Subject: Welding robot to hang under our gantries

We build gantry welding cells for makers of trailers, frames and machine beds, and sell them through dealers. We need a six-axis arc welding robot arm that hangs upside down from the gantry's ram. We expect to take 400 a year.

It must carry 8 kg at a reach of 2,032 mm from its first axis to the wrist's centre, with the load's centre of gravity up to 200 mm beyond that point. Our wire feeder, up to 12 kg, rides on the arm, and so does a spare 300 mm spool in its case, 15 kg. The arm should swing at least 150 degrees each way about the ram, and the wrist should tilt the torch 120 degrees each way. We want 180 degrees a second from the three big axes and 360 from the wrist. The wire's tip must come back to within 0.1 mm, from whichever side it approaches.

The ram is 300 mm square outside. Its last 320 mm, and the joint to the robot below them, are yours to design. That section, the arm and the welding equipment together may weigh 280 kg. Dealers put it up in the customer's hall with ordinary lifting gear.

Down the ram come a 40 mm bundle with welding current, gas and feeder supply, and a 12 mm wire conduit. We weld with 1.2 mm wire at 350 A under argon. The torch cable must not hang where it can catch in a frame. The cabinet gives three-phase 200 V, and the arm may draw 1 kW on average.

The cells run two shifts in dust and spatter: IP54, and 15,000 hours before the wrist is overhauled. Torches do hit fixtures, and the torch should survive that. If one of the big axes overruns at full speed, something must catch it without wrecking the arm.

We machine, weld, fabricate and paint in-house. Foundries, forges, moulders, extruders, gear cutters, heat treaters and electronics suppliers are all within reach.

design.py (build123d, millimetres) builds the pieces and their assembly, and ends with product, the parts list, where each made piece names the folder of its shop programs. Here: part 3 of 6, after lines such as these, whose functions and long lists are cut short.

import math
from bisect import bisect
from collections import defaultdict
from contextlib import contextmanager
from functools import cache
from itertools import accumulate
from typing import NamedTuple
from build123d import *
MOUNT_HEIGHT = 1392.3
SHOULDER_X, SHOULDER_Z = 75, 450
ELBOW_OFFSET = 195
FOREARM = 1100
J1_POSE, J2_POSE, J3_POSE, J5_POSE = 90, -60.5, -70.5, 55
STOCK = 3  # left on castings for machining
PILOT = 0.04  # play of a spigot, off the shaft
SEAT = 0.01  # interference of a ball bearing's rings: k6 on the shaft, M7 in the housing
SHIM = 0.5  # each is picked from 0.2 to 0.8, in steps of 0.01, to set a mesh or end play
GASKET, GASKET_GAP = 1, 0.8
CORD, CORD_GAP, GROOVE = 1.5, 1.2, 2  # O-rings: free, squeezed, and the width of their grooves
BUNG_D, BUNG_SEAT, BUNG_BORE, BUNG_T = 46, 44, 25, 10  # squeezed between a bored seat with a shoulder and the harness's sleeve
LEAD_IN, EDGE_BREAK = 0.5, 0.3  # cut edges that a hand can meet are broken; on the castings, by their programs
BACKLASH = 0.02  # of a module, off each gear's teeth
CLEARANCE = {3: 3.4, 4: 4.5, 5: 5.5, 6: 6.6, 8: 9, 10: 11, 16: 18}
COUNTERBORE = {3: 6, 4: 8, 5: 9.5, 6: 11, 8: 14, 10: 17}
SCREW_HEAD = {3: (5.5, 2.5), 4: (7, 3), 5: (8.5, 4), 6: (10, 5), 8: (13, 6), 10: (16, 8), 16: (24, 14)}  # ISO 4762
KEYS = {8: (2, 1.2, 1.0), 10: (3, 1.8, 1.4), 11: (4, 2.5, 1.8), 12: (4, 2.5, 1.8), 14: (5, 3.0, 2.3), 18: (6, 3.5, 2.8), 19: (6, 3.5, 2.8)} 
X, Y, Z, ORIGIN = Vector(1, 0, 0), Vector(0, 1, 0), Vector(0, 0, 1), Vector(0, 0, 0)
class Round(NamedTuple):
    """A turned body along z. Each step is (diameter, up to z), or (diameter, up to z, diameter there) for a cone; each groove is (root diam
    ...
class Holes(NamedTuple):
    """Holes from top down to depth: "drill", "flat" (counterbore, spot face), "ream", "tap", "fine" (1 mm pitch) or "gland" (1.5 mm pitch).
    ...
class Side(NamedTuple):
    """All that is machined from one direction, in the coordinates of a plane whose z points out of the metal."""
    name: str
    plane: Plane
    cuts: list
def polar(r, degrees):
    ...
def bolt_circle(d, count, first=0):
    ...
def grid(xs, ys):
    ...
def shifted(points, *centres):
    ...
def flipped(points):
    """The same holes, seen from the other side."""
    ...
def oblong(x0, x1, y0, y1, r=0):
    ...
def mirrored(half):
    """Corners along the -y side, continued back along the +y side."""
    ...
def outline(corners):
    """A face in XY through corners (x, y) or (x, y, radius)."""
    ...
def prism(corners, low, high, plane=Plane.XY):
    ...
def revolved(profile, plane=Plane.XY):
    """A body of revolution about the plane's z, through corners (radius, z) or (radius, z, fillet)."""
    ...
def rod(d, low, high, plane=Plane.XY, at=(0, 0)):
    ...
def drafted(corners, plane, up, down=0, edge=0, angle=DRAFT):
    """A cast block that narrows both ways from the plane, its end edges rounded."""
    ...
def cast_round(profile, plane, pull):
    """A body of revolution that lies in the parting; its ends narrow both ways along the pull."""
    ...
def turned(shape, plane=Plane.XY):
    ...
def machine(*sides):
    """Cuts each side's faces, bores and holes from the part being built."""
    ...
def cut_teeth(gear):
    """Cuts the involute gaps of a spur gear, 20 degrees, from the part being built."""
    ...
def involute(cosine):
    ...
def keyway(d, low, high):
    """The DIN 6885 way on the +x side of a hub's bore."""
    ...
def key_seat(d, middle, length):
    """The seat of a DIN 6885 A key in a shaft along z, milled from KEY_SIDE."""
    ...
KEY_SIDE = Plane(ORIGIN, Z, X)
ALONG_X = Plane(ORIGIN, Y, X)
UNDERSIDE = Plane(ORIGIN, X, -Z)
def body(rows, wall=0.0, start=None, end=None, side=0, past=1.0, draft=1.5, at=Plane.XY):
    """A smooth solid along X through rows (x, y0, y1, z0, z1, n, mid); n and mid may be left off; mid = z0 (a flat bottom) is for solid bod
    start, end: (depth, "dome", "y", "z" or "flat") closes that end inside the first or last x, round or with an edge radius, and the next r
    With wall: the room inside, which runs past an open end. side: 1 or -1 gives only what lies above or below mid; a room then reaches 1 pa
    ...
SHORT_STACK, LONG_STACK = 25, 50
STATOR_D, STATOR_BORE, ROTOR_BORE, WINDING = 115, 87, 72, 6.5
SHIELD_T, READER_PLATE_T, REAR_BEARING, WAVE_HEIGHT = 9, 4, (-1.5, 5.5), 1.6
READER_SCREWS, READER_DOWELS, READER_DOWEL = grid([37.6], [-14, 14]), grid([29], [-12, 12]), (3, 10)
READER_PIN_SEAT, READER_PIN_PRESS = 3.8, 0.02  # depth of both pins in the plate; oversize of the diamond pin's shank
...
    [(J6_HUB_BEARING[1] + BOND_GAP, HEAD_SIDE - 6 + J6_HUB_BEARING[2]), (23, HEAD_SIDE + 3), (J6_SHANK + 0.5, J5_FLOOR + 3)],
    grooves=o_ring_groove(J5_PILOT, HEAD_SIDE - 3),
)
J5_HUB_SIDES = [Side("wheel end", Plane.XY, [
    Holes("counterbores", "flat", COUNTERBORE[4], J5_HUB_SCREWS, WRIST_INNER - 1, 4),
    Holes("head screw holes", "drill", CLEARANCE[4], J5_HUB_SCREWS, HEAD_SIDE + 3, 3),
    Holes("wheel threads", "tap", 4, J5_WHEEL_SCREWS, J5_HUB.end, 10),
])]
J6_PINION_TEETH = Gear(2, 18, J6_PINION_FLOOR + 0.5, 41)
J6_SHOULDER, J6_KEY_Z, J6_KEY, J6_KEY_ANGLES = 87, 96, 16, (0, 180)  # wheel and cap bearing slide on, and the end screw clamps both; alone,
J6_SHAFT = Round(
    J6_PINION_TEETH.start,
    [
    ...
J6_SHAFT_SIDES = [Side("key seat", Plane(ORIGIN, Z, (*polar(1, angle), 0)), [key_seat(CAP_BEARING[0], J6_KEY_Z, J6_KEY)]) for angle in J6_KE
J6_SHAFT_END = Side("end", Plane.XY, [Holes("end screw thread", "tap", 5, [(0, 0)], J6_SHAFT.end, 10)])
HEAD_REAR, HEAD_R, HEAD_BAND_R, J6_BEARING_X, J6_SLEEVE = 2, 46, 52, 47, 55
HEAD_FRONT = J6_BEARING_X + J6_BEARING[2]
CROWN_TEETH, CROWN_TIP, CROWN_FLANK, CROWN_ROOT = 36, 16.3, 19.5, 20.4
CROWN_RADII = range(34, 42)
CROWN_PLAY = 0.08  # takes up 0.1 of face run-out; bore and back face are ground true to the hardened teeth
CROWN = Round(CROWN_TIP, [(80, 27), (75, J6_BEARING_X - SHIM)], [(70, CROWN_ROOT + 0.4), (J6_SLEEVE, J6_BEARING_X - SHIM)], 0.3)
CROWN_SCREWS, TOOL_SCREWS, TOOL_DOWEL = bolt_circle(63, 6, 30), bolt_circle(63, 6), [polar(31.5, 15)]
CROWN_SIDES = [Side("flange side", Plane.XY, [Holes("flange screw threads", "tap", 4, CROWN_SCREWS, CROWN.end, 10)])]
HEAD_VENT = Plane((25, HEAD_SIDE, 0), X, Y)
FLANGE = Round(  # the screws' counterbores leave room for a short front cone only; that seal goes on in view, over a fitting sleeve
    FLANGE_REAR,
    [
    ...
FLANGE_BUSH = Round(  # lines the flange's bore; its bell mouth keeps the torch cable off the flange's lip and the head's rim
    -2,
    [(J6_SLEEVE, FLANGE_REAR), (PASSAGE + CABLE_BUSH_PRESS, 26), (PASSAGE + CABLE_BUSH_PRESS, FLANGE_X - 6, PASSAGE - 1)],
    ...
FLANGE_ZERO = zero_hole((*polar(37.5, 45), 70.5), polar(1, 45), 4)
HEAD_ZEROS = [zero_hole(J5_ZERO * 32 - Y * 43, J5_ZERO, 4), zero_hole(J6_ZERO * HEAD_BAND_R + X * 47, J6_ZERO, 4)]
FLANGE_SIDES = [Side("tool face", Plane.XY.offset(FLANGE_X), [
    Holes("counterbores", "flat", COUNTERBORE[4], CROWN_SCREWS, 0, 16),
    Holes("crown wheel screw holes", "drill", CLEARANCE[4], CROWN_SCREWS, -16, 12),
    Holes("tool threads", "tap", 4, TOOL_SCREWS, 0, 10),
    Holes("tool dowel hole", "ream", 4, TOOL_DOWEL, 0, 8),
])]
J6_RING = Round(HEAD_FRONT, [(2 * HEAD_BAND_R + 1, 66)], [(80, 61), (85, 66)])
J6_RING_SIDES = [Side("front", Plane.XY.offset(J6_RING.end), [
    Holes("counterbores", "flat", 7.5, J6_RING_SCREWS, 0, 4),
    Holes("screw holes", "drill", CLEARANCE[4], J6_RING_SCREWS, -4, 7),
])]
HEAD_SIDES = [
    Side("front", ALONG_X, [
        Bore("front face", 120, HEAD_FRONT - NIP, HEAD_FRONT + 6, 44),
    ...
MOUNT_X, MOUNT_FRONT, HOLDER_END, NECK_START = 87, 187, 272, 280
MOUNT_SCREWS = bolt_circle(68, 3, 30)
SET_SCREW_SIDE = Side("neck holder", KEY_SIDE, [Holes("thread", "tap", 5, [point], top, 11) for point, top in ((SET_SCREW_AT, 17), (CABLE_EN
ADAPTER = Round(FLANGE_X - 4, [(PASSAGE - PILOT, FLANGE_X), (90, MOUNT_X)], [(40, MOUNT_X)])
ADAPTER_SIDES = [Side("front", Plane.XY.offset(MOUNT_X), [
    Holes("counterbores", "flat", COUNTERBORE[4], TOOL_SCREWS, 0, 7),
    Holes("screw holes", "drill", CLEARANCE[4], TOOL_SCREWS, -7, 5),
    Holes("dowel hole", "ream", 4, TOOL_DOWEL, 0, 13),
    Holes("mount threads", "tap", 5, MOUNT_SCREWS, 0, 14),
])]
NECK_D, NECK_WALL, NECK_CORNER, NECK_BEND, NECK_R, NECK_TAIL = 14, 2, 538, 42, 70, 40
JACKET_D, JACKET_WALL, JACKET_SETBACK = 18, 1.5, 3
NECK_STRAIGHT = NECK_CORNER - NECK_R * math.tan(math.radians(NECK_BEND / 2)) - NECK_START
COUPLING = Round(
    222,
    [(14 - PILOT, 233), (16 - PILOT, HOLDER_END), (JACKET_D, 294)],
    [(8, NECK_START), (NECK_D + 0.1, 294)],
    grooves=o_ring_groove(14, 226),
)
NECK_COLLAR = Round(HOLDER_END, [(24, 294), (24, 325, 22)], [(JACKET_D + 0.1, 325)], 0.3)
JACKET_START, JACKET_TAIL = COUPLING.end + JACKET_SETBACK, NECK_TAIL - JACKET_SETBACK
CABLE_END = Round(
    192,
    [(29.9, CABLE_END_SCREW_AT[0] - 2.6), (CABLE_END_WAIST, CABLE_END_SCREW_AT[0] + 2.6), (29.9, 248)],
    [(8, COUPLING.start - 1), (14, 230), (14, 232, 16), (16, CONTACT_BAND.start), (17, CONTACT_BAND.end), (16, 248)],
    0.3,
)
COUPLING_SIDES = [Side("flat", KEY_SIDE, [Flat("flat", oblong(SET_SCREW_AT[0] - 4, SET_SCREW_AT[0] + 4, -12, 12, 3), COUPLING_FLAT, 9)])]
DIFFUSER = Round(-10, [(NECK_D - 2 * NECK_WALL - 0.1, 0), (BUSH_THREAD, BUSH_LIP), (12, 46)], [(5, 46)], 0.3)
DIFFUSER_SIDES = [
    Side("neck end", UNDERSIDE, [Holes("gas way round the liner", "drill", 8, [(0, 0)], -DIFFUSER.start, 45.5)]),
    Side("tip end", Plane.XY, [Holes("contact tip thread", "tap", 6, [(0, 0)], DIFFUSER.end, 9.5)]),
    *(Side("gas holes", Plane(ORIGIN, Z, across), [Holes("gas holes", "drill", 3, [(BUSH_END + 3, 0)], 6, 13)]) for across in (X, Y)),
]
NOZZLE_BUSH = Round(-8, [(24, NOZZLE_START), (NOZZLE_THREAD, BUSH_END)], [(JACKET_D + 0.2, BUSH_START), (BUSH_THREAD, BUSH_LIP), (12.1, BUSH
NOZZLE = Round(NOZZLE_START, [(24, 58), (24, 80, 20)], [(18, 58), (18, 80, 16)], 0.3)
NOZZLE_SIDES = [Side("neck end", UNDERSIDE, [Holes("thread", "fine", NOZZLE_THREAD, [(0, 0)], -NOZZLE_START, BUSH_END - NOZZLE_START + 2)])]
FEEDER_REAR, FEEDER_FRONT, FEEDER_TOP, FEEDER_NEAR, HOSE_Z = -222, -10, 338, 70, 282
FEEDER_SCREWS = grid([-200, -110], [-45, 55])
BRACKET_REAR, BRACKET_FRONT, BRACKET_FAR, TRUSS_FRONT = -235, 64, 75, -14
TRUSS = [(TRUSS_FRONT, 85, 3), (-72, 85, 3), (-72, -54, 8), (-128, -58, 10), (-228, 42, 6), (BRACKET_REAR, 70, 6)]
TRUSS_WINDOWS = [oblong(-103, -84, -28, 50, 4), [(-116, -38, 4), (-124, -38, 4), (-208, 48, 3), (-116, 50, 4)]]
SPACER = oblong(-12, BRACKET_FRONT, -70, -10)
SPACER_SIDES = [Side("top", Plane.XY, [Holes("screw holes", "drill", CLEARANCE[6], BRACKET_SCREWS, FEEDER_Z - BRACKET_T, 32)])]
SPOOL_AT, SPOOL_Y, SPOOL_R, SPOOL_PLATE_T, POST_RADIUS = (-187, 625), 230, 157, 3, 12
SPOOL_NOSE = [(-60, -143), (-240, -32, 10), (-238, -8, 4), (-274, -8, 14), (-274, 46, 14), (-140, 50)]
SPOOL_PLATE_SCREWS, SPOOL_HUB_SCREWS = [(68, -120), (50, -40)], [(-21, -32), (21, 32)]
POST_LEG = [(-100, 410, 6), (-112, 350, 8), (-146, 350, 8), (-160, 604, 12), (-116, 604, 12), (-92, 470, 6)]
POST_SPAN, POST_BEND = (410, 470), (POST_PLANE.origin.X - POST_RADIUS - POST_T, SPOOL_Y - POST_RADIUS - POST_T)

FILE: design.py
@cache
def hood_skin():
    parting = Plane.XY.offset(-STOCK)
    with BuildPart() as skin:
        add(drafted(HOOD_OUTSIDE, parting, HOOD_HEIGHT + STOCK, edge=12))
        add([drafted(lug, parting, 8 + STOCK) for lug in HOOD_LUGS])
        add(drafted(HOOD_SPOUT, parting, 36 + STOCK))
    return skin.part


@cache
def hood_room():
    parting = Plane.XY.offset(-STOCK)
    with BuildPart() as room:
        add(drafted(HOOD_INSIDE, parting, HOOD_HEIGHT + STOCK - HOOD_WALL, 40, edge=8))
        add(drafted(HOOD_WAY, parting, 36 + STOCK - HOOD_WALL, 20))
    return room.part


def make_hood():
    with BuildPart() as hood:
        add(hood_skin())
        add(hood_room(), mode=Mode.SUBTRACT)
        machine(*HOOD_SIDES, HOOD_SOCKET_SIDE)
    return hood.part


def wrist_ears(rear, front):
    return drafted(oblong(rear, front, WRIST_EAR_Y - 9, WRIST_EAR_Y + 9, 6), Plane.XY, WRIST_EAR_Z + 7, WRIST_EAR_Z + 7, edge=4)


@cache
def forearm_skin():
    with BuildPart() as skin:
        add(cast_round([(0, FOREARM_REAR - 4), (TUBE_R, FOREARM_REAR - 4), *TUBE_BEAD, (TUBE_R, 900), (0, 900)], ALONG_X, Z))
        add(drafted(TUBE_PLAN, Plane.XY, 70, 70, angle=3), mode=Mode.INTERSECT)
        add(body(BOX_ROWS) & drafted(BOX_PLAN, Plane.XY, 70, 70))
        add(wrist_ears(926, FOREARM_FRONT + 5.5))
    return skin.part

def forearm_prints():
    bead = [(r - TUBE_WALL, *rest) for r, *rest in TUBE_BEAD]  # the core follows the bead, so that the wall stays even
    bore = [(0, 210), (24, 210), (24, 286), (TUBE_R - TUBE_WALL, 286, 8), *bead, (TUBE_R - TUBE_WALL, 785, 12), (29, 785), (29, 990), (0, 990)]
    motor_window = drafted(oblong(COVER_END - 30, 990, WRIST_MOTOR_Y - 22.5, WRIST_MOTOR_Y + 22.5), Plane.XY, 42.3, 42.3, edge=4, angle=1.1)
    return [cast_round(bore, ALONG_X, Z), motor_window, prism(BOX_ROOM, 80, 160, Plane.XZ) & drafted(oblong(676, COVER_END - 2, -150, -70), Plane.XY, 60, 60)]


@cache
def forearm_room():
    motor_room = prism(BOX_ROOM, 37, COVER_Y + 2, Plane.XZ)
    with BuildPart() as room:
        add(motor_room.fillet(13, motor_room.faces().sort_by(Axis.Y)[-1].edges()))
        add(forearm_prints())
    return room.part


def make_forearm():
    with BuildPart() as forearm:
        add(forearm_skin())
        add(forearm_room(), mode=Mode.SUBTRACT)
        machine(FOREARM_SEATS, FOREARM_FACES, *FOREARM_HOLES)
    return forearm.part


@cache
def forearm_cover_skin():
    parting = Plane.XY.offset(-STOCK)
    crown = mirrored([(672, 57, 16), (810, 59, 300), (COVER_END + 30, 50, 14)])
    with BuildPart() as skin:
        add(drafted(COVER_OUTLINE, parting, 9 + STOCK, edge=2))
        add(drafted(crown, parting.offset(6), COVER_H - STOCK, edge=6, angle=12))
        add(drafted(oblong(600, COVER_END - 0.6, -80, 80), parting, 50, angle=1.1), mode=Mode.INTERSECT)  # the forearm's end wall shuts it
    return skin.part


def forearm_cover_room():
    return drafted(mirrored([(680, 46, 14), (810, 47, 200), (COVER_END + 20, 43, 10)]), Plane.XY.offset(-STOCK), COVER_H + STOCK - 5, 25, edge=4, angle=5)


def make_forearm_cover():
    with BuildPart() as cover:
        add(forearm_cover_skin())
        add(forearm_cover_room(), mode=Mode.SUBTRACT)
        machine(*FOREARM_COVER_SIDES)
    return cover.part


@cache
def wrist_housing_skin():
    with BuildPart() as skin:
        add(body(WRIST_ROWS) & drafted(oblong(WRIST_REAR - 4, 1200, -150, 0), Plane.XY, 60, 60))
        add(wrist_ears(WRIST_REAR - 5.5, WRIST_EAR_X + 3))
        add(cast_round(oblong(0, WRIST_R, WRIST_INNER - 4, WRIST_OUTER + 6), J5_PLANE, Z))
    return skin.part


def wrist_housing_room():
    return cast_round([(0, 25), (21, 25), (21, J5_FLOOR + STOCK), (33, J5_FLOOR + STOCK, 3), (33, 140), (0, 140)], J5_PLANE, Z)


def make_wrist_housing():
    with BuildPart() as housing:
        add(wrist_housing_skin())
        add(wrist_housing_room(), mode=Mode.SUBTRACT)
        machine(*WRIST_SIDES, *WRIST_DEEP_HOLES)
    return housing.part


@cache
def head_skin():
    ring = [(0, HEAD_REAR - 1.5), (HEAD_R, HEAD_REAR - 1.5, 9), (HEAD_R + 1, 36, 3), (HEAD_BAND_R, 39, 2), (HEAD_BAND_R, HEAD_FRONT + 4), (0, HEAD_FRONT + 4)]
    with BuildPart() as skin:
        add(cast_round(ring, ALONG_X, Z))
        add(cast_round([(0, 28), (32, 28, 5), (32, HEAD_SIDE + 4), (0, HEAD_SIDE + 4)], Plane.XZ, Z))
        add(cast_round(oblong(0, 9, -8, STOCK), HEAD_VENT, Z))
    return skin.part


def head_room():
    return cast_round([(0, -60), (22, -60), (22, 16), (37.5, 16, 3), (37.5, 85), (0, 85)], ALONG_X, Z)


def make_head():
    with BuildPart() as head:
        add(head_skin())
        add(head_room(), mode=Mode.SUBTRACT)
        machine(*HEAD_SIDES, *HEAD_ZEROS)
    return head.part


# ---------------------------------------------------------------- Turned and milled pieces
def turned_piece(shape, sides=()):
    with BuildPart() as piece:
        add(turned(shape))
        machine(*sides)
    return piece.part


def keyed_gear(blank, teeth):
    with BuildPart() as gear:
        add(turned(blank))
        cut_teeth(teeth)
        add(keyway(blank.inside[-1][0], blank.start, blank.end), mode=Mode.SUBTRACT)
    return gear.part


def make_motor_housing(stack=SHORT_STACK):
    return turned_piece(motor_housing_shape(stack), motor_housing_sides(stack))


def make_motor_shaft(stack=SHORT_STACK):
    return turned_piece(motor_shaft_shape(stack), motor_shaft_sides(stack))


def make_rotor_hub(stack=SHORT_STACK):
    return turned_piece(rotor_hub_shape(stack))


def make_long_motor_housing():
    return make_motor_housing(LONG_STACK)


def make_long_motor_shaft():
    return make_motor_shaft(LONG_STACK)


def make_long_rotor_hub():
    return make_rotor_hub(LONG_STACK)


def make_end_shield(stack=SHORT_STACK):
    return turned_piece(END_SHIELD, end_shield_sides(stack))


def make_long_end_shield():
    return make_end_shield(LONG_STACK)


def make_reader_plate(stack=SHORT_STACK):
    return turned_piece(reader_plate_shape(stack), reader_plate_sides(stack))


def make_long_reader_plate():
    return make_reader_plate(LONG_STACK)


def make_j1_pinion():
    return keyed_gear(J1_PINION, J1_PINION_TEETH)


def make_j1_centre_gear():
    with BuildPart() as gear:
        add(turned(J1_GEAR))
        machine(*J1_GEAR_SIDES)
        cut_teeth(J1_GEAR_TEETH)
    return gear.part


def make_j1_cable_tube():
    return turned_piece(J1_TUBE)


def make_j4_hub():
    return turned_piece(J4_HUB, J4_HUB_SIDES)


def make_cable_bush():
    return turned_piece(CABLE_BUSH)


def make_j4_sleeve():
    return turned_piece(J4_SLEEVE, J4_SLEEVE_SIDES)


def make_j4_cover():
    return turned_piece(J4_COVER, J4_COVER_SIDES)


def make_j4_seal_ring():
    return turned_piece(J4_RING, J4_RING_SIDES)


def make_j4_drive_housing():
    with BuildPart() as housing:
        add(prism(J4_CASE, -J4_NOSE_L, J4_CASE_T))
        machine(*J4_CASE_SIDES)
    return housing.part


def make_j4_pinion():
    return keyed_gear(J4_PINION, J4_PINION_TEETH)


def make_j4_spur_wheel():
    return keyed_gear(J4_GEAR, J4_GEAR_TEETH)


def make_wrist_pinion():
    return keyed_gear(WRIST_PINION, WRIST_PINION_TEETH)


def make_wrist_spur_wheel():
    return keyed_gear(WRIST_GEAR, WRIST_GEAR_TEETH)


def make_j4_spacer():
    return turned_piece(J4_SPACER)


def make_wrist_inner_spacer():
    return turned_piece(WRIST_INNER_SPACER)


def make_wrist_outer_spacer():
    return turned_piece(WRIST_OUTER_SPACER)


def make_wrist_cap():
    return turned_piece(WRIST_CAP, WRIST_CAP_SIDES)


def make_j5_hub():
    return turned_piece(J5_HUB, J5_HUB_SIDES)


def make_j6_pinion_shaft():
    with BuildPart() as shaft:
        add(turned(J6_SHAFT))
        machine(*J6_SHAFT_SIDES, J6_SHAFT_END)
        cut_teeth(J6_PINION_TEETH)
    return shaft.part


def crown_gap(radius, z):
    """Half the width of the crown wheel's tooth gap: all that the pinion's flank sweeps at that height as the two roll, and the play."""
    pinion, z = J6_PINION_TEETH, min(z, CROWN_FLANK)
    base, widths = pinion.pitch_r * math.cos(math.radians(20)), []
    for k in range(-60, 61):
        lean = k / 60 * math.acos(2 * z / pinion.tip_d)
        half_tooth = (math.pi / 2 - BACKLASH) / pinion.teeth + involute(base / pinion.pitch_r) - involute(base * math.cos(lean) / z)
        turn = (lean - half_tooth) * pinion.teeth / CROWN_TEETH
        widths.append((z * math.tan(lean) - radius * math.sin(turn)) / math.cos(turn))
    return max(widths) + CROWN_PLAY / 2


def crown_gap_section(radius):
    levels = [CROWN_TIP - 0.1 + (CROWN_FLANK - CROWN_TIP + 0.1) * k / 8 for k in range(9)]
    left, right = ([Vector(radius, side * crown_gap(radius, z), z) for z in levels] for side in (1, -1))
    drop = Z * (CROWN_ROOT - CROWN_FLANK)
    root = Wire.make_polygon([left[-1], left[-1] + drop, right[-1] + drop, right[-1]], close=False)
    return Wire([Edge.make_spline(left, parameters=levels), *root.edges(), Edge.make_spline(right, parameters=levels), Edge.make_line(right[0], left[0])])


def make_crown_wheel():
    gap = Solid.make_loft([crown_gap_section(radius) for radius in CROWN_RADII])
    with BuildPart() as wheel:
        add(turned(CROWN))
        machine(*CROWN_SIDES)
        with PolarLocations(0, CROWN_TEETH):
            add(gap, mode=Mode.SUBTRACT)
    return wheel.part


def make_flange():
    return turned_piece(FLANGE, [*FLANGE_SIDES, FLANGE_ZERO])


def make_stop_buffer():
    return turned_piece(BUFFER, [Side("open end", UNDERSIDE, [BUFFER_HOLLOW])])


def make_flange_bush():
    return turned_piece(FLANGE_BUSH)


def make_j6_seal_ring():
    return turned_piece(J6_RING, J6_RING_SIDES)


def make_torch_adapter():
    return turned_piece(ADAPTER, ADAPTER_SIDES)


def make_neck_coupling():
    return turned_piece(COUPLING, COUPLING_SIDES)


def make_neck_collar():
    return turned_piece(NECK_COLLAR)


def make_diffuser():
    return turned_piece(DIFFUSER, DIFFUSER_SIDES)


def make_nozzle_bush():
    return turned_piece(NOZZLE_BUSH)


def make_nozzle():
    return turned_piece(NOZZLE, NOZZLE_SIDES)


# ---------------------------------------------------------------- Pieces of tube, bar and sheet
def neck_tube(start, d, bore, tail=NECK_TAIL):
    with BuildPart() as tube:
        with BuildLine(Plane.XZ):
            straight = Line((start, 0), (NECK_START + NECK_STRAIGHT, 0))
            bend = JernArc(straight @ 1, straight % 1, NECK_R, NECK_BEND)
            Line(bend @ 1, bend @ 1 + (bend % 1) * tail)
        with BuildSketch(ALONG_X.offset(start)):
            Circle(d / 2)
            Circle(bore / 2, mode=Mode.SUBTRACT)
        sweep()
    return tube.part


def make_torch_neck():  # carries current and gas; collar, sleeve and nozzle bush overlap to cover all that is live
    return neck_tube(NECK_START, NECK_D, NECK_D - 2 * NECK_WALL)


def make_neck_sleeve():
    return neck_tube(COUPLING.end, JACKET_D - 2 * JACKET_WALL - 0.06, NECK_D + 0.06)


def make_neck_jacket():
    return neck_tube(JACKET_START, JACKET_D, JACKET_D - 2 * JACKET_WALL, JACKET_TAIL)


def make_guide_tube():
    with BuildPart() as tube:
        with BuildSketch(ALONG_X.offset(J4_HUB.end)):
            Circle(GUIDE_D / 2)
            Circle(GUIDE_D / 2 - GUIDE_WALL, mode=Mode.SUBTRACT)
        extrude(amount=GUIDE_END - J4_HUB.end)
        chamfer(tube.edges().filter_by(GeomType.CIRCLE), EDGE_BREAK)
        machine(*GUIDE_SIDES)
    return tube.part


def ram_section():
    with BuildSketch() as walls:
        RectangleRounded(RAM, RAM, RAM_CORNER)
        RectangleRounded(RAM - 2 * RAM_WALL, RAM - 2 * RAM_WALL, RAM_CORNER - RAM_WALL, mode=Mode.SUBTRACT)
    return walls.face()


def make_ram_tube():
    with BuildPart() as tube:
        extrude(ram_section(), RAM_LENGTH, Z)
        chamfer(tube.faces().sort_by(Axis.Z)[-1].edges(), EDGE_BREAK)
        machine(*RAM_SIDES)
    return tube.part


def make_bracket_spacer():
    with BuildPart() as spacer:
        add(prism(SPACER, FEEDER_PAD, FEEDER_Z - BRACKET_T))
        machine(*SPACER_SIDES)
    return spacer.part


def pierced(face, *patterns):
    """A flat blank with round holes; each pattern is (diameter, points)."""
    with BuildSketch() as blank:
        add(face)
        for d, points in patterns:
            with Locations(*points):
                Circle(d / 2, mode=Mode.SUBTRACT)
    return blank.face()


def disc(d):
    return Face(Wire.make_circle(d / 2))


def centred(length, width, r):
    return outline(oblong(-length / 2, length / 2, -width / 2, width / 2, r))


def flat_piece(blank, thickness, sides=(), edge=0):
    with BuildPart() as piece:
        extrude(blank, thickness, Z)
        if edge:
            chamfer([rim for face in piece.faces().filter_by(Axis.Z) for rim in face.outer_wire().edges()], edge)
        machine(*sides)
    return piece.part


def ram_plate_blank():  # it shuts the base's open foot
    return centred(FOOT, RAM_PLATE_L, 8)


def make_ram_plate():
    return flat_piece(ram_plate_blank(), RAM_PLATE_T, RAM_PLATE_SIDES, EDGE_BREAK)


def connector_plate_blank():
    holes = (CLEARANCE[5], CONNECTOR_SCREWS), (SIGNAL_CUTOUT, [SIGNAL_AT]), (8, [BOARD_AT])
    return pierced(centred(*CONNECTOR_PLATE, 6) - Pos(POWER_AT) * centred(*POWER_CUTOUT, 2), *holes)


def make_connector_plate():
    return flat_piece(connector_plate_blank(), CONNECTOR_PLATE_T, CONNECTOR_PLATE_SIDES)


def make_battery_board():
    return flat_piece(pierced(centred(*BOARD, 0), (3.2, BOARD_SCREWS)), BOARD_T)


def j4_motor_plate_blank():
    return pierced(outline(J4_CASE), (46, [J4_MOTOR_AT]))


def make_j4_motor_plate():
    return flat_piece(j4_motor_plate_blank(), J4_PLATE_T, J4_PLATE_SIDES)


def wrist_motor_plate_blank():
    holes = (29, WRIST_MOTORS), (CLEARANCE[6], WRIST_SCREWS + WRIST_EAR_SCREWS), (CLEARANCE[4], WRIST_MOTOR_SCREWS)
    return pierced(outline(oblong(-114, -30, -49, 49, 20)) + Pos(WRIST_EAR_Y, 0) * centred(15, 2 * WRIST_EAR_Z + 14, 4), *holes)


def make_wrist_motor_plate():
    return flat_piece(wrist_motor_plate_blank(), WRIST_REAR - FOREARM_FRONT, WRIST_PLATE_SIDES)


def j5_retainer_blank():
    return pierced(disc(J5_RETAINER[0]), (J5_RETAINER[1], [(0, 0)]), (CLEARANCE[3], J5_RETAINER_SCREWS))


def make_j5_retainer():
    return flat_piece(j5_retainer_blank(), J5_RETAINER_T)


def pinion_keeper_blank():
    ears = [Pos(point) * disc(10) for point in KEEPER_EARS]
    return pierced(outline(KEEPER) + ears, (20, WRIST_SHAFTS), (CLEARANCE[4], KEEPER_SCREWS))


def make_pinion_keeper():  # takes the thrust of both wrist pinions
    return flat_piece(pinion_keeper_blank(), KEEPER_T)


def j4_wheel_shim_blank():
    return pierced(disc(110), (J4_BEARING[0] + 0.5, [(0, 0)]), (CLEARANCE[5], J4_INNER_SCREWS))


def make_j4_wheel_shim():
    return flat_piece(j4_wheel_shim_blank(), SHIM)


def crown_wheel_shim_blank():
    return pierced(disc(75), (J6_SLEEVE + 0.5, [(0, 0)]), (CLEARANCE[4], CROWN_SCREWS))


def make_crown_wheel_shim():
    return flat_piece(crown_wheel_shim_blank(), SHIM)


def spool_plate_blank():
    return pierced(disc(2 * SPOOL_R) + outline(SPOOL_NOSE), (CLEARANCE[6], SPOOL_HUB_SCREWS + SPOOL_PLATE_SCREWS))


def make_spool_plate():
    return flat_piece(spool_plate_blank(), SPOOL_PLATE_T, edge=EDGE_BREAK)


def quarter_bend(plane, radius, thickness, length):
    """A right-angle bend about the plane's z, from its x to its y."""
    return plane * Solid.revolve(Plane.XZ * outline(oblong(radius, radius + thickness, 0, length)), 90, Axis.Z)


def bracket_shelf():
    """The shelf under the feeder, in X and Y, up to the bend."""
    edge = BRACKET_T - J3_SEAT
    corners = [(BRACKET_REAR, edge), (TRUSS_FRONT, edge), (TRUSS_FRONT, edge + 4), (BRACKET_FRONT, edge + 4, 4), (BRACKET_FRONT, -8, 6), (TRUSS_FRONT, BRACKET_FAR, 10), (BRACKET_REAR, BRACKET_FAR, 10)]
    return pierced(outline(corners), (CLEARANCE[6], BRACKET_SCREWS + FEEDER_SCREWS))

def bracket_truss():
    """The stay, in X and Z, up to the bend."""
    edge = FEEDER_Z - 2 * BRACKET_T
    frame = outline([(TRUSS_FRONT, edge), *TRUSS, (BRACKET_REAR, edge)]) - [outline(window) for window in TRUSS_WINDOWS]
    return pierced(frame, (7, [STAY_SCREW]))


def make_feeder_bracket():
    with BuildPart() as bracket:
        extrude(Plane.XY.offset(FEEDER_Z) * bracket_shelf(), BRACKET_T, -Z)
        add(quarter_bend(Plane((BRACKET_REAR, BRACKET_T - J3_SEAT, FEEDER_Z - 2 * BRACKET_T), Z, X), BRACKET_T, BRACKET_T, TRUSS_FRONT - BRACKET_REAR))
        extrude(Plane.XZ.offset(J3_SEAT) * bracket_truss(), BRACKET_T, -Y)
    return bracket.part


def post_arm():
    """The leg that is screwed to the turret, in Y and Z, up to the bend."""
    _, y, z = POST_PLANE.origin
    corners = [(y - 26, POST_SPAN[0], 6), (POST_BEND[1], POST_SPAN[0]), (POST_BEND[1], POST_SPAN[1]), (y - 26, POST_SPAN[1], 6)]
    return pierced(outline(corners), (CLEARANCE[6], shifted(POST_SCREWS, (y, z))))


def post_leg():
    """The leg that carries the spool plate, in X and Z, up to the bend."""
    corners = [(POST_BEND[0], POST_SPAN[0]), *POST_LEG, (POST_BEND[0], POST_SPAN[1])]
    return pierced(outline(corners), (CLEARANCE[6], shifted(SPOOL_PLATE_SCREWS, SPOOL_AT)))


def make_spool_post():
    with BuildPart() as post:
        extrude(ALONG_X.offset(POST_PLANE.origin.X) * post_arm(), POST_T, -X)
        add(quarter_bend(Plane((*POST_BEND, POST_SPAN[0])), POST_RADIUS, POST_T, POST_SPAN[1] - POST_SPAN[0]))
        extrude(Plane.XZ.offset(-SPOOL_Y) * post_leg(), POST_T, -Y)
        machine(*POST_SIDES)
    return post.part


def stop_rocker_blank():
    shoulder = J1_BUFFER_Z + BUFFER_D / 2 + 2 - ROCKER_PLANE.origin.Z
    half = [(-ROCKER_W / 2, ROCKER_W / 2, 16), (shoulder, ROCKER_W / 2, 4), (shoulder + 10, ROCKER_TIP / 2, 8), (ROCKER_L, ROCKER_TIP / 2, 1)]
    return pierced(outline([(y, x, r) for x, y, r in mirrored(half)]), (CLEARANCE[ROCKER_SCREW], [(0, 0)]))


def make_stop_rocker():
    return flat_piece(stop_rocker_blank(), ROCKER_T)


def harness_bracket_foot():
    """In X and Y, up to the bend."""
    near, far = PORT_BRACKET_Y
    return pierced(outline([(PORT_BEND[0], near), (PORT_BRACKET_TOE, near, 5), (PORT_BRACKET_TOE, far, 5), (PORT_BEND[0], far)]), (CLEARANCE[5], PORT_SCREWS))


def harness_bracket_leg():
    """In Z and Y, from the bend on."""
    near, far = PORT_BRACKET_Y
    return outline([(PORT_BEND[1], near), (PORT_BRACKET_H, near, 5), (PORT_BRACKET_H, far, 5), (PORT_BEND[1], far)])


def make_harness_bracket():
    (near, far), (x, z) = PORT_BRACKET_Y, PORT_BEND
    with BuildPart() as bracket:
        extrude(harness_bracket_foot(), PORT_BRACKET_T, Z)
        add(quarter_bend(Plane((x, near, z), -Z, Y), PORT_BRACKET_T, PORT_BRACKET_T, far - near))
        extrude(Plane((PORT_CLIP.origin.X, 0, 0), Z, -X) * harness_bracket_leg(), PORT_BRACKET_T, X)
        machine(*PORT_BRACKET_SIDES)
    return bracket.part


# ---------------------------------------------------------------- Pieces of rubber sheet, drawn at their free size
def dome_gasket_blank():
    return pierced(disc(219), (188, [(0, 0)]), (CLEARANCE[5], DOME_SCREWS))


def make_dome_gasket():
    return flat_piece(dome_gasket_blank(), GASKET)


def connector_gasket_blank():
    return pierced(centred(*CONNECTOR_PLATE, 6) - outline(CONNECTOR_WINDOW), (CLEARANCE[5], CONNECTOR_SCREWS))


def make_connector_gasket():
    return flat_piece(connector_gasket_blank(), GASKET)


def turret_gasket_blank():
    return pierced(disc(177), (154, [(0, 0)]), (CLEARANCE[4], TURRET_COVER_SCREWS))


def make_turret_gasket():
    return flat_piece(turret_gasket_blank(), GASKET)


def hood_gasket_blank():
    rim = outline(HOOD_OUTSIDE) + [outline(corners) for corners in (HOOD_SPOUT, *HOOD_LUGS)] - [outline(HOOD_INSIDE), outline(HOOD_WAY)]
    return pierced(rim, (CLEARANCE[4], HOOD_SCREWS))


def make_hood_gasket():
    return flat_piece(hood_gasket_blank(), GASKET)


def forearm_gasket_blank():
    window = mirrored([(680, 46, 14), (810, 47), (COVER_END + 20, 41)])
    rim = outline(COVER_OUTLINE) - [outline(window), outline(oblong(COVER_END - 0.6, FOREARM, -80, 80))]
    return pierced(rim, (CLEARANCE[4], COVER_SCREWS))


def make_forearm_gasket():
    return flat_piece(forearm_gasket_blank(), GASKET)


def harness_bung_blank():
    return pierced(disc(BUNG_D), (BUNG_BORE, [(0, 0)]))


def make_harness_bung():  # slit on one side to go round the harness
    return flat_piece(harness_bung_blank(), BUNG_T)


# ---------------------------------------------------------------- Standard parts
BALL_BEARINGS = {"6804": (20, 32, 7), "6901": CAP_BEARING, "6902": J6_HUB_BEARING}
ANGULAR_BEARINGS = {"7000": WRIST_BEARING, "7201": J4_PINION_BEARING}
END_WASHERS = {"Washer M3": (3.2, 12, 1.5), "Washer M4": (4.3, 15, 2), "Washer M5": (5.3, 15, 1.2), "Wide washer M5": (5.3, 20, 2.5)}


def hexagon(across_flats, low, high):
    return prism(bolt_circle(across_flats / math.cos(math.pi / 6), 6), low, high)


def make_screw(d, length):
    head, key = SCREW_HEAD[d]
    tip = min(0.12 * d, 0.6)
    with BuildPart() as screw:
        add(revolved([(0, -length), (d / 2 - tip, -length), (d / 2, tip - length), (d / 2, 0), (head / 2, 0), (head / 2, 0.9 * d), (0.45 * head, d), (0, d)]))
        add(hexagon(key, 0.45 * d, d), mode=Mode.SUBTRACT)
    return screw.part


def make_set_screw(d, length):
    with BuildPart() as screw:
        add(turned(Round(-length, [(d, 0)])))
        add(hexagon(d / 2, -2, 0), mode=Mode.SUBTRACT)
    return screw.part


def make_lock_nut():
    with BuildPart() as nut:
        add([hexagon(10, 0, 5.2), turned(Round(4, [(9.4, 7)]))])
        add(rod(6, 0, 7), mode=Mode.SUBTRACT)
    return nut.part


def make_wave_washer():
    thickness = 0.4
    wave = (WAVE_HEIGHT - thickness) / 2
    rims = [Edge.make_spline([(*polar(r, a), wave + polar(wave, 3 * a)[0]) for a in range(0, 360, 10)], periodic=True) for r in (13.2, 15.8)]
    with BuildPart() as washer:
        add(Solid.extrude(Face.make_surface_from_curves(*rims), Z * thickness))
    return washer.part


def make_shim(bore, outside):
    return make_ring(bore + 0.1, outside - 0.1, SHIM)


def make_core_plug():
    r = CORE_PLUG_D / 2 + 0.04  # as pressed in; 0.3 larger when free
    with BuildPart() as plug:
        add(revolved([(0, 0), (r, 0, 2), (r, 8), (r - 1.2, 8), (r - 1.2, 1.2, 0.8), (0, 1.2)]))
    return plug.part


def make_shaft_nut(size):
    """DIN 981; the face that bears is on z = 0."""
    thread, outside, face, _ = size
    with BuildPart() as nut:
        add(turned(Round(0, [(face, 1.2, outside), (outside, SHAFT_NUT_T)], [(thread, SHAFT_NUT_T)], 0)))
        with PolarLocations(outside / 2, 4):
            Box(4, 3, 10, mode=Mode.SUBTRACT)
    return nut.part


def make_grommet():
    """Bent to the guide tube's wall."""
    r, at = GUIDE_D / 2, (GUIDE_WINDOW_X, 0)
    wall, flanges = (revolved(oblong(r - GUIDE_WALL - lip, r + lip, GUIDE_WINDOW_X - 30, GUIDE_WINDOW_X + 30), ALONG_X) for lip in (0, 2.2))
    with BuildPart() as grommet:
        add(flanges & rod(GUIDE_WINDOW + 7, 0, GUIDE_D, Plane.XZ, at))
        add([wall - rod(GUIDE_WINDOW, 0, GUIDE_D, Plane.XZ, at), rod(GUIDE_WINDOW - 6, 0, GUIDE_D, Plane.XZ, at)], mode=Mode.SUBTRACT)
    return grommet.part


def make_p_clip(d):
    """Band and lining as one; the cable runs along x."""
    axis = (0, d / 2 + CLIP_WALL)
    with BuildPart() as clip:
        extrude(pierced(outline(oblong(-6, 6, -1, d / 2 + 14, 3)), (5.3, CLIP_SCREW[d])), CLIP_LEGS, Z)
        add(rod(d + 2 * CLIP_WALL - 0.2, -7.2, 7.2, ALONG_X, axis))
        add(rod(d, -8, 8, ALONG_X, axis), mode=Mode.SUBTRACT)
    return clip.part


TERMINAL_BARREL = Plane((0, 0, 2.8), Y, X)


def make_ring_terminal():
    with BuildPart() as terminal:
        extrude(pierced(disc(9.5) + outline(oblong(0, 8.1, -2.38, 2.38)), (5.3, [(0, 0)])), 1, Z)
        add(turned(Round(7.5, [(5.6, 13.7)], [(3.6, 13.7)], 0), TERMINAL_BARREL))
    return terminal.part


def make_terminal_sleeve():
    with BuildPart() as sleeve:
        add(turned(Round(8.3, [(6.7, 21.8)], [(5.66, 21.8)], 0), TERMINAL_BARREL))
    return sleeve.part


def make_earth_lug():
    with BuildPart() as lug:
        extrude(pierced(disc(8) + outline(oblong(0, 8, -1.9, 1.9)), (4.3, [(0, 0)])), 0.8, Z)
        add(turned(Round(7, [(3.9, 12)], [(2.3, 12)], 0), Plane((0, 0, 2), Y, X)))
    return lug.part


def make_taper_plug():
    with BuildPart() as plug:
        add(turned(Round(-8, [(10, 0)])))
        add(hexagon(5, -4, 0), mode=Mode.SUBTRACT)
    return plug.part


def make_plug():
    with BuildPart() as plug:
        add(turned(Round(-8, [(10, 0), (14, 3)])))
        add(hexagon(5, -2, 3), mode=Mode.SUBTRACT)
    return plug.part


def make_eye_bolt():
    with BuildPart() as bolt:
        add(turned(Round(-20.5, [(12, 0), (30, 4.5), (29, 10, 14)])))
        with Locations(Pos(0, 0, 27.2) * Rot(90, 0, 0)):
            Torus(21, 6)
    return bolt.part


def make_ring(bore, outside, width):
    return turned_piece(Round(0, [(outside, width)], [(bore, width)], 0))


def make_dowel(d, length):
    return turned_piece(Round(0, [(d, length)], edge=0.08 * d))


def make_diamond_pin(d, length, shank):
    """Above its round shank and an undercut, the head is relieved to two lands, which bear along x only."""
    with BuildPart() as pin:
        add(turned_piece(Round(0, [(d + READER_PIN_PRESS, shank), (d - 0.5, shank + 0.5), (d, length)], edge=0.08 * d)))
        with BuildSketch(Plane.XY.offset(shank)):
            Circle(d)
            add(outline([(0.65 * d, 0), (0, 0.4 * d), (-0.65 * d, 0), (0, -0.4 * d)]), mode=Mode.SUBTRACT)
        extrude(amount=length, mode=Mode.SUBTRACT)
    return pin.part


def make_key(width, length):
    with BuildPart() as key:
        with BuildSketch():
            SlotOverall(length, width)
        extrude(amount=width)
    return key.part


def make_ball_ring(number, inner):
    bore, outside, width = {**BALL_BEARINGS, **ANGULAR_BEARINGS}[number]
    track = bore + 0.32 * (outside - bore)
    d, ball = (track, 0.55) if inner else (track + 0.6, 0.5)  # the balls are a ridge in the outer ring
    race = [(d, width / 2 - ball), (d - 1.2, width / 2 + ball), (d, width)]
    return turned_piece(Round(0, race, [(bore, width)], 0.1) if inner else Round(0, [(outside, width)], race, 0.1))


def make_roller_ring(size, inner, cuts=()):
    """One ring of a crossed roller bearing; the rollers are a ridge on the inner one."""
    bore, outside, width = size
    track, middle = (bore + outside) / 4 + (-0.25 if inner else 0.25), width / 2
    rim, roller = (bore if inner else outside) / 2, min(width / 4, (outside - bore) / 8)
    with BuildPart() as ring:
        race = [(track, 0), (track, middle - roller), (track + roller, middle), (track, middle + roller), (track, width)]
        add(revolved([(rim, 0, 0.6), *race, (rim, width, 0.6)]))
        machine(Side("holes", Plane.XY, cuts))
    return ring.part


def make_j4_bearing_ring(inner):
    width = J4_BEARING[2]
    if inner:
        return make_roller_ring(J4_BEARING, True, [Holes("threads", "drill", 5, J4_INNER_SCREWS, width, width)])
    counterbores = Holes("counterbores", "flat", 9.5, J4_OUTER_SCREWS, width, 5.4)
    return make_roller_ring(J4_BEARING, False, [counterbores, Holes("screw holes", "drill", 5.5, J4_OUTER_SCREWS, width, width)])


def make_seal(shaft, outside, width):
    """A DIN 3760 lip seal, its open side toward +z."""
    shape = [(0.3, 0), (0.93, 0), (1, 0.1), (1, 0.9), (0.93, 1), (0.72, 1), (0.72, 0.28), (0.42, 0.28), (0.42, 0.95), (0.25, 0.95), (0, 0.76), (0, 0.68), (0.25, 0.28)]
    with BuildPart() as seal:
        add(revolved([(shaft / 2 + a * (outside - shaft) / 2, b * width) for a, b in shape]))
    return seal.part


def make_o_ring(bore):
    with BuildPart() as ring:
        Torus((bore + CORD) / 2, CORD / 2)
    return ring.part


# ---------------------------------------------------------------- Units as sold
def make_stator(stack):
    with BuildPart() as stator:
        with BuildSketch():
            Circle(STATOR_D / 2)
            Circle(STATOR_BORE / 2, mode=Mode.SUBTRACT)
            with PolarLocations(STATOR_BORE / 2, 24):
                Rectangle(2.4, 1.2, mode=Mode.SUBTRACT)
        extrude(amount=stack)
    return stator.part


def make_windings(stack):
    with BuildPart() as windings:
        for z in (-WINDING, stack):
            add(turned(Round(z, [(STATOR_D - 5.6, z + WINDING)], [(STATOR_BORE + 2.6, z + WINDING)], 1.5)))
    return windings.part


def make_rotor(stack):
    with BuildPart() as rotor:
        with BuildSketch(Plane.XY.offset(-2)):
            Circle(STATOR_BORE / 2 - 0.6)
            Circle(ROTOR_BORE / 2, mode=Mode.SUBTRACT)
            with PolarLocations(STATOR_BORE / 2, 28):
                Rectangle(8, 0.5, mode=Mode.SUBTRACT)
        extrude(amount=stack + 4)
    return rotor.part


def make_brake_body(stack):
    brake = BRAKES[stack]
    armature = brake.disc[1] + 0.1
    sleeve = Round(-BRAKE_REGISTER, [(brake.spigot_d - PILOT, 0), (brake.screw + 4, armature + 1)], edge=0.2)
    with BuildPart() as coil:
        add(turned(Round(armature, [(brake.d - 1, armature + 6), (brake.d, brake.length)], [(brake.hub_d + 1, brake.length)])))
        add([turned(sleeve, Plane((*at, 0))) for at in brake.points])
        add([rod(brake.screw + 0.4, -BRAKE_REGISTER, brake.length, at=at) for at in brake.points], mode=Mode.SUBTRACT)
        add(rod(READER_PILOT, brake.length - BRAKE_REGISTER - 0.5, brake.length), mode=Mode.SUBTRACT)
    return coil.part


def keyed_hub(shape, keys=1):
    """The keyways run through the last step of its bore."""
    bore, start = shape.inside[-1][0], [shape.start, *(step[1] for step in shape.inside)][-2]
    with BuildPart() as hub:
        add(turned(shape))
        with PolarLocations(0, keys):
            add(keyway(bore, start, shape.end), mode=Mode.SUBTRACT)
    return hub.part


def make_brake_disc(stack):
    brake = BRAKES[stack]
    return keyed_hub(Round(0.05, [brake.disc, (brake.hub_d, 20)], [(brake.bore, 20)]))


def make_encoder_ring():
    return turned_piece(Round(-8, [(27, ENCODER_TRACK_Z), (40.7, 10)], [(ENCODER_BORE, 10)]), [ENCODER_SET_SCREW])


def make_encoder_reader():
    return flat_piece(pierced(outline(oblong(20.6, 45.6, -17.5, 17.5, 2)), (CLEARANCE[3], READER_SCREWS), (READER_DOWEL[0] + 0.02, READER_DOWELS)), 9)


def plug_nose(play=0):
    """Its cut corner is the key."""
    y, low, high = 13.5 + play, 1.5 - play, SOCKET_H - 1.5 + play
    return prism([(-y, low), (y, low), (y, high - 3), (y - 3, high), (-y, high)], SOCKET_BACK + 4, SOCKET_MOUTH, ALONG_X)


def make_motor_socket():
    with BuildPart() as socket:
        extrude(pierced(outline(oblong(SOCKET_BACK, SOCKET_MOUTH, -23, 23, 2)), (CLEARANCE[3], SOCKET_SCREWS)), 3, Z)
        add(prism(oblong(SOCKET_BACK, SOCKET_MOUTH, -15, 15), 3, SOCKET_H))
        add(plug_nose(0.05), mode=Mode.SUBTRACT)
    return socket.part


def make_motor_plug():
    with BuildPart() as plug:
        add([plug_nose(), prism(oblong(-15, 15, 0.5, SOCKET_H, 1.5), SOCKET_MOUTH, PLUG_END, ALONG_X)])
    return plug.part


def make_hood_socket():
    with BuildPart() as socket:
        add([turned(Round(-6, [(16, 0), (17, 36)])), hexagon(19, 0, 5)])
    return socket.part


def make_hood_plug():
    with BuildPart() as plug:
        add(turned(Round(28, [(21, 44), (19, 60), (19, HOOD_PLUG_END, 14)], edge=1)))
        add(rod(17.1, 28, 36), mode=Mode.SUBTRACT)
    return plug.part


def carrier_shape(reducer, play=0):
    """The carrier with the ridge of its main bearings."""
    d = reducer.carrier_d + play
    outside = [(d, 26), (d + 8, 46), (d, reducer.length)]
    return Round(-CARRIER_PILOT, outside, edge=0 if play else LEAD_IN)


def make_reducer_case(reducer):
    (front, back), size = reducer.flange, reducer.case_screw
    with BuildPart() as case:
        add(turned(reducer.case))
        add(turned(carrier_shape(reducer, 0.2)), mode=Mode.SUBTRACT)
        holes = (size if reducer.tapped else CLEARANCE[size], reducer.case_points), (DOWEL_D + CLOCKING_PLAY, reducer.dowels)
        add([rod(d, front, back, at=at) for d, points in holes for at in points], mode=Mode.SUBTRACT)
    return case.part


def make_reducer_carrier(reducer):
    size, sleeve = reducer.carrier_screw, reducer.sleeve
    with BuildPart() as carrier:
        add(turned(carrier_shape(reducer._replace(carrier_d=reducer.carrier_d - PILOT))))
        if reducer.bore:
            add(rod(sleeve.outside[0][0] + 0.1, sleeve.start, reducer.length), mode=Mode.SUBTRACT)
            add(rod(sleeve.outside[0][0] + 6.1, sleeve.start, sleeve.start + 10), mode=Mode.SUBTRACT)
            add(rod(reducer.bore, -CARRIER_PILOT, reducer.length), mode=Mode.SUBTRACT)
        else:
            add(rod(sleeve.outside[0][0] + 0.5, sleeve.start - 8, reducer.length), mode=Mode.SUBTRACT)
        add([rod(CLEARANCE[size], -CARRIER_PILOT, CARRIER_GRIP, at=at) for at in reducer.carrier_points], mode=Mode.SUBTRACT)
        add([rod(COUNTERBORE[size], CARRIER_GRIP, reducer.length, at=at) for at in reducer.carrier_points], mode=Mode.SUBTRACT)
    return carrier.part


def make_reducer_input(reducer):
    sleeve = reducer.sleeve
    if not reducer.bore:
        return keyed_hub(sleeve)
    shape = sleeve._replace(outside=[(sleeve.outside[0][0] + 6, sleeve.start + 10), *sleeve.outside])
    return turned_piece(shape, [Side("end", Plane.XY, [Holes("threads", "tap", 5, J1_GEAR_SCREWS, sleeve.end, 10)])])


class Servo(NamedTuple):
    """z runs from the flange face to the rear."""

    square: float
    length: float
    flange_t: float
    screw_circle: float
    spigot: float
    shaft: int
    shoulder: float
    tip: float
    end_thread: int


J4_SERVO, WRIST_SERVO = Servo(60, 135, 9, 70, 50, 11, -13, -25, 4), Servo(40, 130, 5, 46, 30, 8, -7, -17, 3)


def make_servo_case(servo):
    screws = bolt_circle(servo.screw_circle, 4, 45)
    with BuildPart() as case:
        with BuildSketch():
            RectangleRounded(servo.square, servo.square, 4)
            with Locations(*screws):
                Circle(CLEARANCE[4] / 2, mode=Mode.SUBTRACT)
        extrude(amount=servo.flange_t)
        with BuildSketch(Plane.XY.offset(servo.flange_t)):
            Rectangle(servo.square, servo.square)
            with PolarLocations(servo.screw_circle / 2 + 4, 4, 45):
                Circle(8, mode=Mode.SUBTRACT)
        extrude(amount=servo.length - 24 - servo.flange_t)
        add(turned(Round(servo.length - 24, [(servo.square - 3, servo.length), (16, servo.length + 10)], edge=1.5)))  # encoder and socket
        add(rod(servo.spigot - PILOT, -2.5, 0))
        add([rod(servo.shaft + 3.1, -2.5, 12), rod(servo.square / 2 + 0.6, 12, 62)], mode=Mode.SUBTRACT)
    return case.part


def make_servo_rotor(servo):
    width, depth, _ = KEYS[servo.shaft]
    with BuildPart() as rotor:
        add(turned(Round(servo.tip, [(servo.shaft - 0.02, servo.shoulder), (servo.shaft + 3, 12), (servo.square / 2, 62)], edge=0.3)))
        add(prism(oblong(0, servo.shaft / 2 - depth + width, -width / 2, width / 2), servo.tip + 1, servo.shoulder - 1))
        machine(Side("tip", UNDERSIDE, [Holes("thread", "tap", servo.end_thread, [(0, 0)], -servo.tip, 11)]))
    return rotor.part


J4_KEY_Z, WRIST_KEY_X, J5_WHEEL_WEB = 12.5, 971, 82.5


# The hypoid wheels and pinions are bought as lapped pairs and run in the arm's own bearings; they are drawn as blanks without teeth
def make_j4_hypoid_wheel():
    shape = Round(J4_WHEEL_FACE, [(144, J4_WHEEL_BACK)], [(112, J4_WHEEL_WEB), (80, J4_WHEEL_BACK)])
    return turned_piece(shape, [Side("back", Plane.XY, [Holes("screw holes", "drill", CLEARANCE[5], J4_INNER_SCREWS, J4_WHEEL_BACK, 8)])])


def make_j4_hypoid_pinion():
    shape = Round(-53, [(17, -35, 20), (16.5, -J4_NOSE_L), (12 + SEAT, J4_NUT_Z - 2), (J4_NUT[0], J4_THREAD_END), (10.98, J4_SHAFT_END)], edge=0.3)
    thread = Side("end", Plane.XY, [Holes("thread", "tap", 4, [(0, 0)], J4_SHAFT_END, 11)])
    return turned_piece(shape, [Side("key", KEY_SIDE, [key_seat(11, J4_KEY_Z, 10)]), thread])


def make_wrist_hypoid_pinion(head_from, head_to):
    shaft = [(7.98, WRIST_THREAD_X), (WRIST_NUT[0], WRIST_SPACER_X[1]), (WRIST_BEARING[0] + SEAT, WRIST_SHOULDER_X), (14.5, WRIST_SHOULDER_X + 4)]
    shape = Round(WRIST_SHAFT_END, [*shaft, (9, head_from), (9.8, head_to)], edge=0.3)
    thread = Side("end", UNDERSIDE, [Holes("thread", "tap", 3, [(0, 0)], -WRIST_SHAFT_END, 11)])
    return turned_piece(shape, [Side("key", KEY_SIDE, [key_seat(8, WRIST_KEY_X, 8)]), thread])


def make_j5_hypoid_wheel():
    face = -HYPOID_Y - 5.2
    shape = Round(J5_FLOOR + SHIM, [(40, 81.6), (68, face)], [(J5_BEARING[0] + PILOT, J5_HUB.end + SHIM), (J6_SHANK + 0.5, J5_WHEEL_WEB), (31, 84), (54, face)], 0.3)
    return turned_piece(shape, [Side("web", Plane.XY, [Holes("screw holes", "drill", CLEARANCE[4], J5_WHEEL_SCREWS, J5_WHEEL_WEB, 4)])])


def make_j6_hypoid_wheel():
    end = CAP_BEARING_Z
    return keyed_hub(Round(J6_SHOULDER + SHIM, [(23, 5.2 - HYPOID_Y), (49, end - 1.5), (15.2, end)], [(CAP_BEARING[0], end)], 0.3), len(J6_KEY_ANGLES))


FEEDER_WINDOW, FEEDER_PANEL = oblong(-200, -38, 151, 322, 10), oblong(-172, -63, 126, 148, 3)
FEEDER_DIAL, FEEDER_LATCHES = (-118, 189), grid([-173, -63], [-20])
FEED_ROLLS = grid([-142, -94], [ELBOW_OFFSET - 20, ELBOW_OFFSET + 20])
FEEDER_DRIVE_SCREWS, FEEDER_WINDOW_SCREWS = grid([-182, -56], [166]), grid([-186, -52], [314])
FEEDER_SIDES = [
    Side("floor", UNDERSIDE, [Holes("threads", "tap", 6, flipped(FEEDER_SCREWS), -FEEDER_Z, 14)]),
    Side("window", Plane.XZ, [Holes("threads", "tap", 5, FEEDER_DRIVE_SCREWS, -6, 12), Holes("threads", "tap", 5, FEEDER_WINDOW_SCREWS, FEEDER_NEAR - 6, 12)]),
]


def make_feeder_case():
    side = [(-FEEDER_NEAR, FEEDER_Z, 14), (95, FEEDER_Z, 10), (95, 285, 20), (25, FEEDER_TOP, 20), (-FEEDER_NEAR, FEEDER_TOP, 14)]
    with BuildPart() as case:
        add(prism(side, FEEDER_REAR, FEEDER_FRONT, ALONG_X))
        chamfer(case.faces().filter_by(Axis.X).edges(), 8)
        add(prism(oblong(-196, -42, 154, 306, 8), -6, FEEDER_NEAR - 6, Plane.XZ), mode=Mode.SUBTRACT)
        add(prism(FEEDER_WINDOW, FEEDER_NEAR - 6, FEEDER_NEAR, Plane.XZ), mode=Mode.SUBTRACT)
        add(prism(FEEDER_PANEL, FEEDER_NEAR - 4, FEEDER_NEAR, Plane.XZ), mode=Mode.SUBTRACT)
        add(prism(oblong(-190, -46, -90, 110), FEEDER_TOP - 6, FEEDER_TOP), mode=Mode.SUBTRACT)
        add([drafted(oblong(x - 13, x + 13, y - 15, y + 15, 4), Plane.XY.offset(FEEDER_TOP - 6), 9, edge=2) for x, y in FEEDER_LATCHES])
        add([rod(14, x, x + 12, ALONG_X, (0, z)) for x, z in ((FEEDER_FRONT - 12, ELBOW_OFFSET), (FEEDER_FRONT - 12, HOSE_Z), (FEEDER_REAR, ELBOW_OFFSET))], mode=Mode.SUBTRACT)
        machine(*FEEDER_SIDES)
    return case.part


def make_feeder_window():
    with BuildPart() as window:
        add(drafted(FEEDER_WINDOW, Plane.XZ.offset(FEEDER_NEAR - 6), 11, edge=4))
        add(Plane.XZ.offset(FEEDER_NEAR + 5) * (Pos(FEEDER_DIAL) * revolved([(0, 0), (25, 0), (25, 4, 1.5), (18, 4, 1), (18, 1), (13, 1), (12, 9, 2), (0, 9)])))
        add([rod(CLEARANCE[5], 0, 90, Plane.XZ, at) for at in FEEDER_WINDOW_SCREWS], mode=Mode.SUBTRACT)
    return window.part


def make_feeder_panel():
    with BuildPart() as panel:
        add(prism(FEEDER_PANEL, FEEDER_NEAR - 4, FEEDER_NEAR, Plane.XZ))
        add([prism(oblong(x, x + 20, 131, 143, 2), FEEDER_NEAR, FEEDER_NEAR + 1, Plane.XZ) for x in (-152, -123, -94)])
    return panel.part


def make_feeder_drive():
    """Drive plate, wire guides and the pressure arm's knob."""
    with BuildPart() as drive:
        add(prism(oblong(-196, -42, 154, 262, 8), -6, 0, Plane.XZ))
        add([prism(oblong(x, x + 26, ELBOW_OFFSET - 10, ELBOW_OFFSET + 10, 3), 0, 22, Plane.XZ) for x in (-194, -70)])
        add(prism(oblong(-172, -64, 238, 254, 4), 0, 30, Plane.XZ))
        add(rod(20, 30, 56, Plane.XZ, (-118, 246)))
        add([rod(d, -6, 0, Plane.XZ, at) for d, points in ((CLEARANCE[5], FEEDER_DRIVE_SCREWS), (10, FEED_ROLLS)) for at in points], mode=Mode.SUBTRACT)
    return drive.part


def make_feed_roll():
    return turned_piece(Round(-6, [(10, 0), (39.6, 6), (37, 8), (39.6, 14), (16, 24)]))


def make_feeder_socket(d, length):
    return turned_piece(Round(-12, [(14, 0), (d + 6, 8), (d, length)], edge=1.5))


def make_conduit_clamp():
    with BuildPart() as clamp:
        extrude(pierced(centred(76, 24, 4), (CLEARANCE[6], CLAMP_SCREWS)), 6, Z)
        add(prism(oblong(-15, 15, -12, 12, 3), 6, CLAMP_HEIGHT - 10))
        add(rod(BUNDLE_D + 9, -12, 12, ALONG_X, (0, CLAMP_HEIGHT)))
        add(rod(BUNDLE_D + 3, -16, 16, ALONG_X, (0, CLAMP_HEIGHT)), mode=Mode.SUBTRACT)
    return clamp.part


def make_collision_mount():
    shape = Round(MOUNT_X, [(90, 124), (106, 140), (100, 148), (106, 164), (86, 178), (86, MOUNT_FRONT, 78)], [(34, MOUNT_FRONT)], 1.5)
    screws = [Holes("counterbores", "flat", 9, MOUNT_SCREWS, MOUNT_FRONT, 90), Holes("screw holes", "drill", CLEARANCE[5], MOUNT_SCREWS, MOUNT_X + 10, 10)]
    return turned_piece(shape, [Side("front", Plane.XY, screws)])


def make_neck_holder():
    return turned_piece(Round(MOUNT_FRONT, [(52, 250, 46), (46, 253, 40), (34, HOLDER_END)], [(30, CABLE_END.end), (16, HOLDER_END)]), [SET_SCREW_SIDE])


def make_contact_tip():
    return turned_piece(Round(-8, [(6, 0), (8, 22), (8, 30, 5)], [(1.4, 30)], 0.2))

def make_base_socket():
    width, length = POWER_CUTOUT
    with BuildPart() as socket:
        extrude(pierced(centred(43, 113, 4), (CLEARANCE[4], POWER_SCREWS)), 5, Z)
        extrude(centred(43, 93, 4), 29, Z)
        extrude(centred(width - 1, length - 4, 2), 14, -Z)
        extrude(Pos(0, 0, 12) * centred(width - 1, length - 4, 2), 17, Z, mode=Mode.SUBTRACT)
        add([rod(2.5, 12, 24, at=at) for at in grid(range(-12, 13, 8), range(-31, 33, 7))])
        add([rod(7, -25, 25, ALONG_X, (y, 8)) for y in (-24, 24)])  # pins of the locking levers
    return socket.part


def make_signal_socket():
    with BuildPart() as socket:
        extrude(pierced(centred(26, 26, 2), (3.2, SIGNAL_SCREWS)), 3, Z)
        add(turned(Round(-12, [(SIGNAL_CUTOUT - 0.2, 0), (22, 22)])))
        add(rod(19, 8, 22), mode=Mode.SUBTRACT)
        add(prism(oblong(8.3, 10, -1, 1), 8, 21))  # key
        add([rod(1, 8, 16, at=at) for at in bolt_circle(13, 11) + bolt_circle(6.5, 6)])
    return socket.part


def make_battery_box():
    with BuildPart() as box:
        extrude(pierced(centred(16, 84, 4), (CLEARANCE[3], BATTERY_SCREWS)), 3, Z)
        add(drafted(oblong(-34, 34, -32, 32, 4), Plane.XY, 18.5, edge=2))
        add(rod(7.6, -CONNECTOR_PLATE_T - 1, 0))  # sleeve for its lead
    return box.part


def make_spool_hub():
    shape = Round(0, [(92, 14), (51, 118), (70, 124)], [(30, 104), (6, 124)])
    return turned_piece(shape, [Side("flange", Plane.XY, [Holes("threads", "drill", 6, flipped(SPOOL_HUB_SCREWS), 14, 14)])])


def make_spool():
    with BuildPart() as spool:
        barrel = [(150, 14), (150, 17), (105, 17), (105, 115), (150, 115), (150, 118), (102, 118), (102, 17)]
        add(revolved([(25.5, 14), *barrel, (28.5, 17), (28.5, 118), (25.5, 118)]))
    return spool.part


def make_spool_cover():
    with BuildPart() as cover:
        add(revolved([(SPOOL_R, 0), (SPOOL_R - 1, 126, 8), (CLEARANCE[6] / 2, 126), (CLEARANCE[6] / 2, 124), (SPOOL_R - 3, 124, 6), (SPOOL_R - 2, 0)]))
    return cover.part


# ---------------------------------------------------------------- The links' places
BASE = Pos(0, 0, MOUNT_HEIGHT) * Rot(0, 180, 0)
SHOULDER = BASE * Pos(SHOULDER_X, 0, SHOULDER_Z) * Rot(0, J2_POSE - 90, 0)
ARM = SHOULDER * Plane.XZ.location
